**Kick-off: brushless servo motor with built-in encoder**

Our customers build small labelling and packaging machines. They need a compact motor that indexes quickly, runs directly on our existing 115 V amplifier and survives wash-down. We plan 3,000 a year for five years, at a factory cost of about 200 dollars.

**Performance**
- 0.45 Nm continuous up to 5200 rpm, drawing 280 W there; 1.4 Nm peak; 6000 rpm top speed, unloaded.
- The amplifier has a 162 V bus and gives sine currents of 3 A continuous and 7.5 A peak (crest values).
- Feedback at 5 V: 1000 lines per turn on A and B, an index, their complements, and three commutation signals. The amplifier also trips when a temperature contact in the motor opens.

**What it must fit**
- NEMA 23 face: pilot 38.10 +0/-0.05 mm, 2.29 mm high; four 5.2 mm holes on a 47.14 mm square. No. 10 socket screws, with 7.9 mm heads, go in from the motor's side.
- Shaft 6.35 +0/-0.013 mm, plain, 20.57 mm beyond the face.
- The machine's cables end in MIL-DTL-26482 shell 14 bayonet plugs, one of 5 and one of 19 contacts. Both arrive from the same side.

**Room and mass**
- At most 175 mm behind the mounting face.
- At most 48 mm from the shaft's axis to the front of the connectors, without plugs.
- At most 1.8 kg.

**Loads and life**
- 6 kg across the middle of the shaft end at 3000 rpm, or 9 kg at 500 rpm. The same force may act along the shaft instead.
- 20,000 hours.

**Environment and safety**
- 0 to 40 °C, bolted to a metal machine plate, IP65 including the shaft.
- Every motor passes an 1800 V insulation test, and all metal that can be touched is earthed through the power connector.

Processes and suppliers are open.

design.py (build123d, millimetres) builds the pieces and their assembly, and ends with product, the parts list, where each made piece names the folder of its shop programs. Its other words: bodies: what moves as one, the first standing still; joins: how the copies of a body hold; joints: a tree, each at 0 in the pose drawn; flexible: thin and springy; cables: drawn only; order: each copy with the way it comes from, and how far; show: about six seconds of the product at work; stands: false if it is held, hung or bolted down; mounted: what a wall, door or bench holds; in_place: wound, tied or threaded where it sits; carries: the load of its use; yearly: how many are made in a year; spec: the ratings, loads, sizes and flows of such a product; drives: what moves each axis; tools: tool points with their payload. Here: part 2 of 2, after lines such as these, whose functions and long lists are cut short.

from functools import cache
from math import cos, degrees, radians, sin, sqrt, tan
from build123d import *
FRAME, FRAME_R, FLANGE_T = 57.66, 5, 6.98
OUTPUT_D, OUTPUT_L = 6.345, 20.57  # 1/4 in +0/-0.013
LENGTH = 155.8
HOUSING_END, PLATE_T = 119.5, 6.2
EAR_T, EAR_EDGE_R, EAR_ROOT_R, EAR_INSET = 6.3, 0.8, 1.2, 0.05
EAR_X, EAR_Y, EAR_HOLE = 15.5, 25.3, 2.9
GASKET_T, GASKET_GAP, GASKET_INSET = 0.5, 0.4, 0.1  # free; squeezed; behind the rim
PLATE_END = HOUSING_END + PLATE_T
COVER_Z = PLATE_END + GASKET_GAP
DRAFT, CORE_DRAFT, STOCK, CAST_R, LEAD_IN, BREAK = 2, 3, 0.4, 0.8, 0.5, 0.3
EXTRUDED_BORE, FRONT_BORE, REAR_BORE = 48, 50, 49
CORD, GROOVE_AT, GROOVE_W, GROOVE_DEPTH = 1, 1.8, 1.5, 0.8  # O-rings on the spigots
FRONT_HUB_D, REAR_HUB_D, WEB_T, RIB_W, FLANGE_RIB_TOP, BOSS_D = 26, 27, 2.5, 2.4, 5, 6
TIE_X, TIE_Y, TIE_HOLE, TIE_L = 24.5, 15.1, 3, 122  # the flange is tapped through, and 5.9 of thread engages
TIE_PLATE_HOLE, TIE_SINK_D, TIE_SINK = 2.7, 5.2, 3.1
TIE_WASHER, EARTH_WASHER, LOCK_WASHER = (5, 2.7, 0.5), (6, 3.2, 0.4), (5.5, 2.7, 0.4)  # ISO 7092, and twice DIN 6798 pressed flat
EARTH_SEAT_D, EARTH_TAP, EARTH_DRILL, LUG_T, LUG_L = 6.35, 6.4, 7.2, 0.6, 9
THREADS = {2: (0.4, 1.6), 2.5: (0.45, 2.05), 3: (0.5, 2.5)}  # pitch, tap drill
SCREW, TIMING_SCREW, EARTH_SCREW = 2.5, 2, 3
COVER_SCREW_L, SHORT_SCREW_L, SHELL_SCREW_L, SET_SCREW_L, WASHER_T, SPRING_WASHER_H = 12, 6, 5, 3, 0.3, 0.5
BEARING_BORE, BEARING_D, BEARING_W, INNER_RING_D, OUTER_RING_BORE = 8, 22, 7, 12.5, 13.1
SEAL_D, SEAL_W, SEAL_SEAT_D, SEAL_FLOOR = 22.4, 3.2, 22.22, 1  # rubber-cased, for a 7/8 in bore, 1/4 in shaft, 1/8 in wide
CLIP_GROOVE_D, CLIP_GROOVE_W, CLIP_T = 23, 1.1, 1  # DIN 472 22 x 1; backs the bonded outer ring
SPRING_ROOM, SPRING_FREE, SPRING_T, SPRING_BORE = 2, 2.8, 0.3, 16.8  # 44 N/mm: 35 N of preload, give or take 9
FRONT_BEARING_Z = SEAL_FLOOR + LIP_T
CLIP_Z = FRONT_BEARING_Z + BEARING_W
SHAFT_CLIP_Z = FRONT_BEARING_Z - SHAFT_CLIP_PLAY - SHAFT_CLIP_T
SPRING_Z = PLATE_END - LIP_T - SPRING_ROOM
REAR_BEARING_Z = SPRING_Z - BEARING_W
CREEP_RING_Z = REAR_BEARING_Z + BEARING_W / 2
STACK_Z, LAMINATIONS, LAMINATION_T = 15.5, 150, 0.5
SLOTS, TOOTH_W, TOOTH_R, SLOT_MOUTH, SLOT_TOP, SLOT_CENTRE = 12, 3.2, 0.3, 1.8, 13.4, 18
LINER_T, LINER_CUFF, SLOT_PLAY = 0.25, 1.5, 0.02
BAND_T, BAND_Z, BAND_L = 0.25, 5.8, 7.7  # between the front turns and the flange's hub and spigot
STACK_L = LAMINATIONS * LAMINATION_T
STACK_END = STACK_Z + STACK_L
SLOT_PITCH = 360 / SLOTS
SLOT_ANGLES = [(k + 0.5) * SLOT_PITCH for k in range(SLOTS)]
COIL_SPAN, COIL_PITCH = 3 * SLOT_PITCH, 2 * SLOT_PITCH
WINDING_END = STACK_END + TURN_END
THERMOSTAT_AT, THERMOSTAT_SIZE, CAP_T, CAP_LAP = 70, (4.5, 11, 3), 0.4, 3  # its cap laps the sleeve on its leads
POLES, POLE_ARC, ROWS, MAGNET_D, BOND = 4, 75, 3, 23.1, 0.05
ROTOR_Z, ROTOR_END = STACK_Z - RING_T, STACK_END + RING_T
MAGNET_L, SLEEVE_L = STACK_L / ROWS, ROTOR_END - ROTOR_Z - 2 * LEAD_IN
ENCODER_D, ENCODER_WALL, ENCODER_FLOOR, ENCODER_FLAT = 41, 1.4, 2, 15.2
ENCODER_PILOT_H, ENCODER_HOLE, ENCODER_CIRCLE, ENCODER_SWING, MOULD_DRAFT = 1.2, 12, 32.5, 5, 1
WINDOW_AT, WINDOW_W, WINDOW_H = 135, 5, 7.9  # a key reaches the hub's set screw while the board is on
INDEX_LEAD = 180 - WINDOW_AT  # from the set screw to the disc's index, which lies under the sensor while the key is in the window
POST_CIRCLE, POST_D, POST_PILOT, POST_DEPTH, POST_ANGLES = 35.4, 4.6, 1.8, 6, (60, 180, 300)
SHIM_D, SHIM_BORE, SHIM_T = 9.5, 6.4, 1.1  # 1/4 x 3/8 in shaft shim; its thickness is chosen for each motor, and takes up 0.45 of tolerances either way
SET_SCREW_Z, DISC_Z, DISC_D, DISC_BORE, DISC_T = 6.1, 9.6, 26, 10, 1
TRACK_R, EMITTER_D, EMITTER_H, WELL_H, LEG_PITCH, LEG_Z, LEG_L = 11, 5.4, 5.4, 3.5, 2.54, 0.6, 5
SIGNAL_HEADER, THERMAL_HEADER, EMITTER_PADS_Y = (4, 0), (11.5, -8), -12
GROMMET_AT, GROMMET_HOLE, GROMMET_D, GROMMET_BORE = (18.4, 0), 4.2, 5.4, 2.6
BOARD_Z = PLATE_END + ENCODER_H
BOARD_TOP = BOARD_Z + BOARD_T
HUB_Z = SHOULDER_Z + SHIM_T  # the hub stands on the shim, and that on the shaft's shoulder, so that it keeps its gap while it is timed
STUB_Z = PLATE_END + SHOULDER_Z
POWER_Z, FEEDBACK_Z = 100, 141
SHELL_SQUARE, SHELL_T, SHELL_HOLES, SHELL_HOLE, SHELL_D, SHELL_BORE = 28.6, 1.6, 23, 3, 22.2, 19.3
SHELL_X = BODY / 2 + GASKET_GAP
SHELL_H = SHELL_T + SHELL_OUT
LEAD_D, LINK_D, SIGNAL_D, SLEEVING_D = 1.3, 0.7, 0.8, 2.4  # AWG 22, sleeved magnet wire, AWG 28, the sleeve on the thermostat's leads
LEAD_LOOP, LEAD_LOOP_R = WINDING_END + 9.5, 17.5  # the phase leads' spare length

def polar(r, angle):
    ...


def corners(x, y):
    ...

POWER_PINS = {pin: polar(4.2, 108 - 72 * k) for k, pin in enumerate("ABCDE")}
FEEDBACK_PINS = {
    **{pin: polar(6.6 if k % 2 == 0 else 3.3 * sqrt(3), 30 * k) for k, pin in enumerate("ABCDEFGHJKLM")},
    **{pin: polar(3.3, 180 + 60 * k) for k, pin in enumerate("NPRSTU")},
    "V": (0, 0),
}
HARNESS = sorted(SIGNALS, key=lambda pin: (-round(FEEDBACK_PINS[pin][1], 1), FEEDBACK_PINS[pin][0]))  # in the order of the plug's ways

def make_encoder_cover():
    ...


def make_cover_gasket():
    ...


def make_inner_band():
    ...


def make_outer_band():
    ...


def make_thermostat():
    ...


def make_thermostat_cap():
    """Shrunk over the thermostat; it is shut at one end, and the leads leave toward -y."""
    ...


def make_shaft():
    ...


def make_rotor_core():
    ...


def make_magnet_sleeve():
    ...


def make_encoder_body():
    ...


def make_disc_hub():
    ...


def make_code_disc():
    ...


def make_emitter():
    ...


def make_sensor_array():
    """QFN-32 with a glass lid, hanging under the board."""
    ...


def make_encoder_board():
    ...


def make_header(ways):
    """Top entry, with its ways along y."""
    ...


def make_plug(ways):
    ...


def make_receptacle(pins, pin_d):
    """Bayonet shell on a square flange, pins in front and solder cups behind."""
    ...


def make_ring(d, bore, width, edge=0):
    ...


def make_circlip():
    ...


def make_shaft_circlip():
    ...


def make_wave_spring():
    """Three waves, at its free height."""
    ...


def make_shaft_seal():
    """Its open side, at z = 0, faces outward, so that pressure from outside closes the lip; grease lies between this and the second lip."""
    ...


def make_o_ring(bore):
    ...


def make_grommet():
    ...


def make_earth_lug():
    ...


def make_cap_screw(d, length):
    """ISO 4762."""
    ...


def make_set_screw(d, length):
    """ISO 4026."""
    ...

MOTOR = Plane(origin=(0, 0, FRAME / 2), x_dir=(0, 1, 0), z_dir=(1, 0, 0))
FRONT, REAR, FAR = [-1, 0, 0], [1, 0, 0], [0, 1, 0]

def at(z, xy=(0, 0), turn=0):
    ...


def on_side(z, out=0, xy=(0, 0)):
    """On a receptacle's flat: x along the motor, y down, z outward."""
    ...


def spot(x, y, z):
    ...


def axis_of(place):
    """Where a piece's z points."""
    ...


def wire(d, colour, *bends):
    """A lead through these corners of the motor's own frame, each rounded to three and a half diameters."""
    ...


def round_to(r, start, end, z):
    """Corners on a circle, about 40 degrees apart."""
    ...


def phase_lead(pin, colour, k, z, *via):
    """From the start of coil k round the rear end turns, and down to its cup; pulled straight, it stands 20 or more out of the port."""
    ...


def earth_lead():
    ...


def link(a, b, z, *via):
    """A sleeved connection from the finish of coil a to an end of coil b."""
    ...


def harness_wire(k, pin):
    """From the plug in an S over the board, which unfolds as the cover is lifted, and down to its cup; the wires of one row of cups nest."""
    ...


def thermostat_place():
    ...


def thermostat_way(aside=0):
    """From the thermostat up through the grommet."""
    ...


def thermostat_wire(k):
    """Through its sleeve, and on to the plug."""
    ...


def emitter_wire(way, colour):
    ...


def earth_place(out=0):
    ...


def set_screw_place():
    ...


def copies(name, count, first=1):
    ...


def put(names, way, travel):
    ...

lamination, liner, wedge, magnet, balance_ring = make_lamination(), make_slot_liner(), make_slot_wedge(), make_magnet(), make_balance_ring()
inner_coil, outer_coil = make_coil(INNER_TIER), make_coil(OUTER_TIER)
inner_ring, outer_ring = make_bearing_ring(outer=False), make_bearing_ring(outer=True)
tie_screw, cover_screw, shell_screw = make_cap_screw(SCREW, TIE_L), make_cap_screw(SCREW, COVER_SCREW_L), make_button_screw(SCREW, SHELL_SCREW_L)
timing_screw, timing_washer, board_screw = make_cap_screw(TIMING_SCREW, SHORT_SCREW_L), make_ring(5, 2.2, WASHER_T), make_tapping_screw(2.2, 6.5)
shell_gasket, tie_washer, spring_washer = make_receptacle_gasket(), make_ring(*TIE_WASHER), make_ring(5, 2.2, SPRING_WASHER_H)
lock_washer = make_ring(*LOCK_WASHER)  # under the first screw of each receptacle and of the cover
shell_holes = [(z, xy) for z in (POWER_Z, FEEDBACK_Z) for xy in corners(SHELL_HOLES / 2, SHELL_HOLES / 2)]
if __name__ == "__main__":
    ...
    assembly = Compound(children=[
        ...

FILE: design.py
        at(COVER_Z) * make_encoder_cover(),  # Encoder cover-1
        at(PLATE_END - (GASKET_T - GASKET_GAP) / 2) * make_cover_gasket(),  # Cover gasket-1
        *[at(COVER_Z + EAR_T + (0 if k else LOCK_WASHER[2]), xy) * cover_screw for k, xy in enumerate(corners(EAR_X, EAR_Y))],  # Cover screw
        *[at(PLATE_END - TIE_SINK, xy) * tie_washer for xy in corners(TIE_X, TIE_Y)],  # Tie washer
        *[at(PLATE_END - TIE_SINK + TIE_WASHER[2], xy) * tie_screw for xy in corners(TIE_X, TIE_Y)],  # Tie screw
        at(FLANGE_T + GROOVE_AT + GROOVE_W / 2) * make_o_ring(FRONT_BORE - 2 * CORD),  # Front O-ring-1
        at(HOUSING_END - GROOVE_AT - GROOVE_W / 2) * make_o_ring(REAR_BORE - 2 * CORD),  # Rear O-ring-1
        at(SEAL_FLOOR - SEAL_W) * make_shaft_seal(),  # Shaft seal-1
        *[at(STACK_Z + k * LAMINATION_T) * lamination for k in range(LAMINATIONS)],  # Lamination
        *[at(STACK_Z - LINER_CUFF, turn=angle) * liner for angle in SLOT_ANGLES],  # Slot liner
        *[at(STACK_Z - LINER_CUFF, turn=angle) * wedge for angle in SLOT_ANGLES],  # Slot wedge
        *[at(STACK_Z, turn=k * COIL_PITCH) * inner_coil for k in (0, 2, 4)],  # Inner coil
        *[at(STACK_Z, turn=k * COIL_PITCH) * outer_coil for k in (1, 3, 5)],  # Outer coil
        at(BAND_Z) * make_inner_band(),  # Inner band-1
        at(BAND_Z) * make_outer_band(),  # Outer band-1
        MOTOR.location * thermostat_place() * make_thermostat(),  # Thermostat-1
        MOTOR.location * thermostat_place() * make_thermostat_cap(),  # Thermostat cap-1
        at(0) * make_shaft(),  # Shaft-1
        at(STACK_Z) * make_rotor_core(),  # Rotor core-1
        *[at(z) * balance_ring for z in (ROTOR_Z, STACK_END)],  # Balance ring
        *[at(STACK_Z + row * MAGNET_L + BOND / 2, turn=pole * 360 / POLES + row * SLOT_PITCH / ROWS) * magnet for row in range(ROWS) for pole in range(POLES)],  # Magnet
        at(ROTOR_Z + LEAD_IN) * make_magnet_sleeve(),  # Magnet sleeve-1
        *[at(z) * inner_ring for z in (FRONT_BEARING_Z, REAR_BEARING_Z)],  # Bearing inner ring
        *[at(z) * outer_ring for z in (FRONT_BEARING_Z, REAR_BEARING_Z)],  # Bearing outer ring
        at(CLIP_Z + CLIP_GROOVE_W - CLIP_T) * make_circlip(),  # Circlip-1
        at(SHAFT_CLIP_Z) * make_shaft_circlip(),  # Shaft circlip-1
        at(SPRING_Z - (SPRING_FREE - SPRING_ROOM) / 2) * make_wave_spring(),  # Wave spring-1
        at(CREEP_RING_Z) * make_o_ring(BEARING_D),  # Bearing O-ring-1
        at(PLATE_END - WEB_T, GROMMET_AT) * make_grommet(),  # Grommet-1
        earth_place() * make_earth_lug(),  # Earth lug-1
        earth_place(LUG_T) * make_ring(*EARTH_WASHER),  # Earth washer-1
        earth_place(LUG_T + EARTH_WASHER[2]) * make_cap_screw(EARTH_SCREW, SHORT_SCREW_L),  # Earth screw-1
        at(PLATE_END) * make_encoder_body(),  # Encoder body-1
        *[at(PLATE_END + ENCODER_FLOOR, (0, way * ENCODER_CIRCLE / 2)) * timing_washer for way in (1, -1)],  # Timing washer
        *[at(PLATE_END + ENCODER_FLOOR + WASHER_T, (0, way * ENCODER_CIRCLE / 2)) * spring_washer for way in (1, -1)],  # Spring washer
        *[at(PLATE_END + ENCODER_FLOOR + WASHER_T + SPRING_WASHER_H, (0, way * ENCODER_CIRCLE / 2)) * timing_screw for way in (1, -1)],  # Timing screw
        at(PLATE_END + ENCODER_FLOOR, (-TRACK_R, 0)) * make_emitter(),  # Emitter-1
        at(STUB_Z) * make_ring(SHIM_D, SHIM_BORE, SHIM_T),  # Hub shim-1
        at(PLATE_END + HUB_Z, turn=WINDOW_AT) * make_disc_hub(),  # Disc hub-1
        set_screw_place() * make_set_screw(SCREW, SET_SCREW_L),  # Set screw-1
        at(PLATE_END + DISC_Z, turn=WINDOW_AT + INDEX_LEAD) * make_code_disc(),  # Code disc-1
        at(BOARD_Z) * make_encoder_board(),  # Encoder board-1
        at(BOARD_Z, (-TRACK_R, 0)) * make_sensor_array(),  # Sensor array-1
        *[at(BOARD_TOP, polar(POST_CIRCLE / 2, angle)) * board_screw for angle in POST_ANGLES],  # Board screw
        at(BOARD_TOP, SIGNAL_HEADER) * make_header(len(HARNESS)),  # Signal header-1
        at(BOARD_TOP, SIGNAL_HEADER) * make_plug(len(HARNESS)),  # Signal plug-1
        at(BOARD_TOP, THERMAL_HEADER) * make_header(2),  # Thermostat header-1
        at(BOARD_TOP, THERMAL_HEADER) * make_plug(2),  # Thermostat plug-1
        on_side(POWER_Z) * make_receptacle(POWER_PINS, 1.6),  # Power receptacle-1
        on_side(FEEDBACK_Z) * make_receptacle(FEEDBACK_PINS, 1),  # Feedback receptacle-1
        *[on_side(z, -(GASKET_T + GASKET_GAP) / 2) * shell_gasket for z in (POWER_Z, FEEDBACK_Z)],  # Receptacle gasket
        *[on_side(z, SHELL_T + (0 if k % 4 else LOCK_WASHER[2]), xy) * shell_screw for k, (z, xy) in enumerate(shell_holes)],  # Receptacle screw
        *[place * lock_washer for place in (*[on_side(z, SHELL_T, xy) for z, xy in shell_holes[::4]], at(COVER_Z + EAR_T, (EAR_X, EAR_Y)))],  # Lock washer
    ])

BLACK = "#363833 paint"
STACK = copies("Lamination", LAMINATIONS)
COILS = [f"{('Inner', 'Outer')[k % 2]} coil-{k // 2 + 1}" for k in range(6)]
MAGNETS = copies("Magnet", ROWS * POLES)
MAGNET_WIRE = "coil of 52 turns of enamelled copper wire 0.475 mm, class H, 2.3 A, end turns lapped with 0.06 polyimide tape for 5 kV"  # only the wire is bought
FILM = {"material": "PET", "finish": "white plastic"}

product = {
    "name": "Brushless servo motor, NEMA 23, 0.45 Nm, with encoder",
    "yearly": 3000,
    "pieces": {
        "Housing": {"folder": "housing", "material": "aluminium 6063-T6", "finish": BLACK},
        "Front flange": {"folder": "front_flange", "material": "aluminium A380", "finish": "aluminium"},
        "Rear plate": {"folder": "rear_plate", "material": "aluminium A380", "finish": BLACK},
        "Encoder cover": {"folder": "encoder_cover", "material": "aluminium A380", "finish": BLACK},
        "Cover gasket": {"folder": "cover_gasket", "material": "rubber NBR", "finish": "black rubber"},
        "Lamination": {"folder": "lamination", "material": "electrical steel M400-50A", "finish": "steel"},
        "Slot liner": {"folder": "slot_liner", **FILM},
        "Slot wedge": {"folder": "slot_wedge", **FILM},
        "Inner band": {"folder": "inner_band", **FILM},
        "Outer band": {"folder": "outer_band", **FILM},
        "Shaft": {"folder": "shaft", "material": "stainless steel 420", "finish": "stainless steel"},
        "Rotor core": {"folder": "rotor_core", "material": "free-cutting steel 11SMnPb30", "finish": "steel"},
        "Balance ring": {"folder": "balance_ring", "material": "brass C360", "finish": "brass"},
        "Magnet sleeve": {"folder": "magnet_sleeve", "material": "stainless steel 304", "finish": "stainless steel"},
        "Encoder body": {"folder": "encoder_body", "material": "PBT-GF30", "finish": "black plastic"},
        "Disc hub": {"folder": "disc_hub", "material": "aluminium 6061-T6", "finish": "aluminium"},
        "Encoder board": {"folder": "encoder_board", "material": "FR4", "finish": "green plastic"},
        "Inner coil": {"bought": MAGNET_WIRE + ", inner tier", "material": "copper", "finish": "copper", "grams": 19},
        "Outer coil": {"bought": MAGNET_WIRE + ", outer tier", "material": "copper", "finish": "copper", "grams": 21},
        "Thermostat": {"bought": "bimetal thermostat 130 C, normally closed, 250 V 1 A, PTFE leads in a 4 kV silicone-glass sleeve", "finish": "steel", "grams": 1},
        "Thermostat cap": {"bought": "insulating shrink cap, two layers of aramid and polyester, 0.4 thick, 4 kV, 180 C", "finish": "white plastic", "grams": 0.1},
        "Magnet": {"bought": "NdFeB N30UH arc magnet 23.1 x 18.05 x 25, 75 deg, radially oriented, nickel-plated, unmagnetised", "finish": "nickel", "grams": 6.4},
        "Bearing inner ring": {"bought": "BEARING 608"},
        "Bearing outer ring": {"bought": "BEARING 608"},  # 608-2Z with grease for 150 C; balls and shields are drawn as part of this ring
        "Circlip": {"bought": "circlip DIN 472 22 x 1", "material": "spring steel", "finish": "blackened steel", "flexible": True, "grams": 1},
        "Shaft circlip": {"bought": "circlip DIN 471 8 x 0.8", "material": "spring steel", "finish": "blackened steel", "flexible": True, "grams": 0.2},
        "Wave spring": {"bought": "wave spring washer 21.6 x 16.8 x 0.3, 2.8 high, for a 608 bearing, 44 N/mm", "material": "spring steel", "finish": "steel", "flexible": True, "grams": 0.4},
        "Shaft seal": {"bought": "radial shaft seal 6.35 x 22.2 x 3.2 FKM, two lips, greased", "material": "rubber FKM", "finish": "black rubber", "grams": 2},
        "Front O-ring": {"bought": "ORING 48x1", "material": "rubber FKM"},
        "Rear O-ring": {"bought": "ORING 47x1", "material": "rubber FKM"},
        "Bearing O-ring": {"bought": "ORING 22x1", "material": "rubber FKM"},
        "Grommet": {"bought": "grommet 2.6 x 4.2 x 2.5", "material": "silicone", "finish": "black rubber", "grams": 0.1},
        "Earth lug": {"bought": "earth ring terminal M3, AWG 22", "material": "copper", "finish": "tin", "grams": 0.4},
        "Emitter": {"bought": "infrared LED 850 nm 50 mA, point source with collimating lens, parallel within 1 deg, for 125 C", "finish": "clear", "grams": 0.4},
        "Hub shim": {"bought": f"shaft shim {SHIM_BORE} x {SHIM_D} x {SHIM_T}, chosen from 0.65 to 1.55 in steps of 0.05", "material": "stainless steel 304", "finish": "stainless steel", "grams": 0.3},
        "Code disc": {"bought": "chrome-on-glass code disc 26 x 10 x 1, 1000 lines, four-pole commutation tracks, index where commutation A rises", "material": "glass", "finish": "clear", "grams": 1.1},
        "Sensor array": {"bought": "six-channel phased-array encoder sensor QFN-32, 5 V, for 120 C: photodiodes in push-pull, comparators with hysteresis, LED current control",
                         "finish": "black plastic", "grams": 0.1},
        "Signal header": {"bought": "Molex Pico-Clasp 501331-1507 header, 15 ways, 1 A, for 105 C", "material": "PA6", "finish": "white plastic", "grams": 0.4},
        "Signal plug": {"bought": "Molex Pico-Clasp 501330-1500 plug, 15 ways, 1 A, for 105 C", "material": "PA6", "finish": "white plastic", "grams": 0.3},
        "Thermostat header": {"bought": "Molex Pico-Clasp 501331-0207 header, 2 ways, 1 A, for 105 C", "material": "PA6", "finish": "white plastic", "grams": 0.1},
        "Thermostat plug": {"bought": "Molex Pico-Clasp 501330-0200 plug, 2 ways, 1 A, for 105 C", "material": "PA6", "finish": "white plastic", "grams": 0.1},
        "Power receptacle": {"bought": "MS3112E14-5P power connector, 5 pins, 13 A 600 V", "material": "aluminium", "finish": "#5b5a3c paint", "grams": 15},
        "Feedback receptacle": {"bought": "MS3112E14-19P signal connector, 19 pins, 7.5 A", "material": "aluminium", "finish": "#5b5a3c paint", "grams": 16},
        "Receptacle gasket": {"bought": "flange gasket for a shell 14 receptacle", "material": "rubber NBR", "finish": "black rubber", "grams": 0.3},
        # Screws without a lock washer are fitted with medium thread-locker, but for those in plastic
        "Cover screw": {"bought": "ISO4762 M2.5x12", "finish": BLACK},
        "Tie screw": {"bought": f"motor through-bolt M2.5x{TIE_L}, socket cap screw 8.8", "material": "steel", "finish": "blackened steel", "grams": 5,
                      "threads": [{"male": True, "d": SCREW, "pitch": THREADS[SCREW][0], "from": [0, 0, 17 - TIE_L], "to": [0, 0, -TIE_L]}]},
        # The tie holes lie outside the O-rings: the washers' sealant shuts them
        "Tie washer": {"bought": "washer ISO 7092 2.7 x 5 x 0.5, 300 HV, coated with sealant", "material": "steel", "finish": "zinc steel", "grams": 0.06},
        "Receptacle screw": {"bought": "ISO7380 M2.5x5", "finish": "stainless steel"},
        # It earths the cover and the receptacles' shells; its teeth are inside, under the screw's head
        "Lock washer": {"bought": "serrated lock washer DIN 6798 J 2.7 x 5.5 x 0.4", "material": "stainless steel 304", "finish": "stainless steel", "grams": 0.06},
        "Earth screw": {"bought": "ISO4762 M3x6"},
        "Earth washer": {"bought": "serrated lock washer DIN 6798 3.2 x 6 x 0.4", "material": "steel", "finish": "zinc steel", "grams": 0.06},
        "Timing screw": {"bought": "ISO4762 M2x6"},
        "Timing washer": {"bought": "ISO7089 M2"},
        "Spring washer": {"bought": "DIN137 M2"},  # it follows the plastic as that settles
        "Set screw": {"bought": "ISO4026 M2.5x3"},
        "Board screw": {"bought": "TAPPING 2.2x6.5"},
    },
    "bodies": {
        "stator": ["Housing-1"],
        "rotor": ["Shaft-1", "Rotor core-1", *copies("Balance ring", 2), *MAGNETS, "Magnet sleeve-1", *copies("Bearing inner ring", 2), "Shaft circlip-1",
                  "Hub shim-1", "Disc hub-1", "Set screw-1", "Code disc-1"],
    },
    "joins": [
        *[[a, b, "glue"] for a, b in zip(STACK, STACK[1:])],  # bonding varnish
        *[[STACK[k], "Housing-1", "glue"] for k in (0, LAMINATIONS // 2, -1)],  # epoxy along the whole stack
        *[[name, STACK[0], "glue"] for name in copies("Slot liner", SLOTS)],  # impregnating varnish
        *[[coil, f"{name}-{(2 * k + side) % SLOTS + 1}", "glue"] for name in ("Slot liner", "Slot wedge") for k, coil in enumerate(COILS) for side in (-2, 1)],
        ["Inner band-1", COILS[0], "glue"],
        ["Outer band-1", COILS[1], "glue"],
        ["Thermostat cap-1", COILS[1], "glue"],
        ["Thermostat-1", "Thermostat cap-1", "glue"],
        *[[name, "Shaft-1", "press"] for name in ("Rotor core-1", "Balance ring-1")],  # on the knurl
        ["Balance ring-2", "Shaft-1", "glue"],  # retaining compound for 175 C
        *[[name, "Shaft-1", "press"] for name in copies("Bearing inner ring", 2)],
        ["Bearing outer ring-1", "Front flange-1", "glue"],  # retaining compound: no end play, and no creep in the hot flange
        *[[name, "Rotor core-1", "glue"] for name in MAGNETS],
        *[["Magnet sleeve-1", name, "glue"] for name in copies("Balance ring", 2)],  # the epoxy also fills the room round the magnets
        ["Shaft seal-1", "Front flange-1", "press"],
        ["Code disc-1", "Disc hub-1", "glue"],  # centred by its tracks, with the chrome toward the sensor and the index INDEX_LEAD anticlockwise of the set screw as seen on the chrome, within 1 degree
        ["Emitter-1", "Encoder body-1", "glue"],
        *[[name, "Encoder board-1", "solder"] for name in ("Sensor array-1", "Signal header-1", "Thermostat header-1")],
        *[[f"{name} plug-1", f"{name} header-1", "press"] for name in ("Signal", "Thermostat")],  # friction locks that come apart by hand
    ],
    "joints": [{"name": "shaft", "type": "hinge", "on": "stator", "moves": "rotor", "at": spot(0, 0, FRONT_BEARING_Z + BEARING_W / 2), "axis": [1, 0, 0]}],
    "drives": [{"joint": "shaft", "by": [COILS[0], MAGNETS[0]], "rated": 0.45, "peak": 1.4, "speed": 36000, "brake": False}],
    "tools": [{"on": "Shaft-1", "at": spot(0, 0, -OUTPUT_L / 2), "payload_kg": 6}],
    # Rails, all from the servo amplifier, which also holds the stop circuit:
    #   phases: 115 V AC class (162 V bus), 2.3 A continuous, 6.8 A peak; power pins A, B, C -> AWG 22 leads -> coils in star; pin D -> earth screw in the housing
    #   encoder: 5 V, 175 mA at most; feedback pins J, K and L, M -> harness -> board -> sensor array, which feeds the emitter, and line driver
    #   signals: board -> harness -> feedback pins A to F (A, B, index and their complements) and T, U, V (commutation)
    #   thermostat: normally closed, trips the amplifier; cap and sleeve part it from the phases; its leads -> grommet -> board -> harness -> feedback pins R, S
    # Leads and links are sleeved at their joints and laced to the end turns; the lacing isn't drawn
    "cables": [
        phase_lead("A", "brown", 4, LEAD_LOOP + 4, *round_to(LEAD_LOOP_R, 245, 325, LEAD_LOOP + 4), (16, 4, LEAD_LOOP + 4)),
        phase_lead("B", "black", 3, LEAD_LOOP + 1.5, *round_to(LEAD_LOOP_R + 1, 180, 325, LEAD_LOOP + 1.5)),
        phase_lead("C", "blue", 2, LEAD_LOOP, *round_to(LEAD_LOOP_R + 1, 125, 315, LEAD_LOOP)),
        earth_lead(),
        link(2, (5, -1), WINDING_END + 6.3, (13.8, 187), (13.8, 221)),
        link(3, (0, -1), WINDING_END + 5, (14, 232), (14.5, 265), (14.5, 297)),
        link(4, (1, -1), WINDING_END + 3, (13.8, 308), (13.8, 340)),
        link(5, (0, 1), WINDING_END + 9, (18, 350)),
        link(1, (0, 1), WINDING_END + 3, (13.8, 95), (13.8, 66)),
        wire(SLEEVING_D, "white", *thermostat_way()),
        *[thermostat_wire(k) for k in range(2)],
        emitter_wire(1, "red"),
        emitter_wire(-1, "black"),
        *[harness_wire(k, pin) for k, pin in enumerate(HARNESS)],
    ],
    "order": [
        {"put": ["Housing-1"]},
        {"group": "wound stator", "steps": [
            {"put": [STACK[0]]},
            *[put(name, REAR, 5) for name in STACK[1:]],
            put(copies("Slot liner", SLOTS), REAR, STACK_L + 5),
            put(copies("Slot wedge", SLOTS), REAR, STACK_L + 5),  # the inserter draws them in with the coils
            {"put": COILS[0::2], "in_place": "wound"},
            {"put": COILS[1::2], "in_place": "wound"},  # links and leads are joined here, on the bench
            put(["Inner band-1", "Outer band-1"], FRONT, 15),
            {"group": "capped thermostat", "steps": [{"put": ["Thermostat cap-1"]}, put("Thermostat-1", axis_of(at(0, turn=THERMOSTAT_AT) * Rot(90, 0, 0)), 20)]},
            put("@capped thermostat", REAR, 10)]},  # then all is laced and varnished
        put("@wound stator", FRONT, 100),
        put("Receptacle gasket-1", FAR, 10),
        put("Power receptacle-1", FAR, 15),  # the leads are soldered to it outside the port, then laid back and tied through the open rear end
        put("Lock washer-1", FAR, 15),
        put(copies("Receptacle screw", 4), FAR, 15),
        put("Earth lug-1", axis_of(earth_place()), 25),
        put("Earth washer-1", axis_of(earth_place()), 25),
        put("Earth screw-1", axis_of(earth_place()), 30),

        {"group": "drive end", "steps": [
            {"put": ["Front flange-1"]},
            put(["Bearing outer ring-1", "Bearing inner ring-1"], REAR, 15),
            put("Circlip-1", REAR, 10),
            put("Front O-ring-1", REAR, 10),
            {"group": "magnet rotor", "steps": [
                {"put": ["Shaft-1"]},
                put("Balance ring-1", REAR, 130),
                put("Rotor core-1", REAR, 130),
                *[put(MAGNETS[row * POLES:(row + 1) * POLES], REAR, STACK_L + 5) for row in range(ROWS)],  # a comb fixture spaces and steps the unmagnetised arcs until the glue has set
                put("Balance ring-2", REAR, 50),
                put("Magnet sleeve-1", REAR, 130),  # then the rotor is balanced, and one pulse magnetises its four poles north, south, north, south
                put(["Bearing outer ring-2", "Bearing inner ring-2"], REAR, 25)]},
            put("@magnet rotor", REAR, 40),
            put("Shaft circlip-1", FRONT, 25),
            put("Shaft seal-1", FRONT, 25)]},
        put("@drive end", FRONT, 140),
        {"group": "rear end", "steps": [
            {"put": ["Rear plate-1"]},
            put("Rear O-ring-1", FRONT, 10),
            put("Grommet-1", REAR, 10),
            put("Wave spring-1", FRONT, 15),
            put("Bearing O-ring-1", FRONT, 15)]},
        put("@rear end", REAR, 30),  # the thermostat's leads pass the grommet before their plug is clicked on
        put(copies("Tie washer", 4), REAR, 10),
        put(copies("Tie screw", 4), REAR, TIE_L + 5),  # 0.35 Nm: 0.8 kN, and 1.6 kN when hot, which is 115 MPa under the washer and a third of what strips the thread
        put("Encoder body-1", REAR, 20),
        put(copies("Timing washer", 2), REAR, 15),
        put(copies("Spring washer", 2), REAR, 15),
        put(copies("Timing screw", 2), REAR, 20),  # 0.05 Nm: 15 MPa on the plastic
        put("Emitter-1", REAR, 15),
        {"group": "code wheel", "steps": [{"put": ["Disc hub-1"]}, put("Code disc-1", REAR, 5)]},
        # The shim is the gauged depth from the body's rim to the shaft's shoulder, less the gap and the gauged heights of this motor's code wheel and soldered sensor
        put("Hub shim-1", REAR, 15),
        put("@code wheel", REAR, 15),  # down to the shim
        {"group": "board", "steps": [{"put": ["Encoder board-1"]}, put("Sensor array-1", FRONT, 5), put(["Signal header-1", "Thermostat header-1"], REAR, 5)]},
        put("@board", REAR, 10),
        put(copies("Board screw", 3), REAR, 10),
        # Timing, with a test lead in the header: the key in the set screw holds the hub at the window, direct current from phase A to B
        # turns the rotor inside it to a pole, and the screw is locked; the body is then swung in its slots until commutation signal A switches
        put("Set screw-1", axis_of(set_screw_place()), 25),
        put("Thermostat plug-1", REAR, 10),
        put("Cover gasket-1", REAR, 25),
        {"group": "wired cover", "steps": [
            {"put": ["Encoder cover-1"]},
            put("Receptacle gasket-2", FAR, 10),
            put("Feedback receptacle-1", FAR, 15),
            put("Lock washer-2", FAR, 15),
            put(copies("Receptacle screw", 4, 5), FAR, 15)]},
        put("Signal plug-1", REAR, 10),  # the harness is over 85 long, and the cover lies beside the motor meanwhile
        put("@wired cover", REAR, 35),
        put("Lock washer-3", REAR, 40),
        put(copies("Cover screw", 4), REAR, 40),  # then the resistance from all outer metal to the earth pin is measured: 0.1 ohm at most
    ],
    "show": [
        {"move": {"shaft": 90}, "seconds": 0.7},
        {"move": {"shaft": 180}, "seconds": 0.7},
        {"move": {"shaft": 1440}, "seconds": 2.5, "steady": True},
        {"move": {"shaft": 0}, "seconds": 2.1},
    ],
    "stands": False,
    "mounted": ["Front flange-1"],
    "carries": [{"on": ["Shaft-1"], "newtons": 88}],  # 9 kg across the shaft at 500 rpm
    "spec": {
        "size": [LENGTH + OUTPUT_L, FRAME / 2 + SHELL_X + SHELL_H, FRAME],
        "grams": 1500,
        "mates": [["Front flange-1", "NEMA 23"]],
        "volts": 115,
        "watts": 280,  # drawn at 0.45 Nm and 5200 rpm: 245 at the shaft and 35 of losses
        "ip": 65,
        "loads": [{"joint": "shaft", "newton_metres": 1.4}],
    },
}
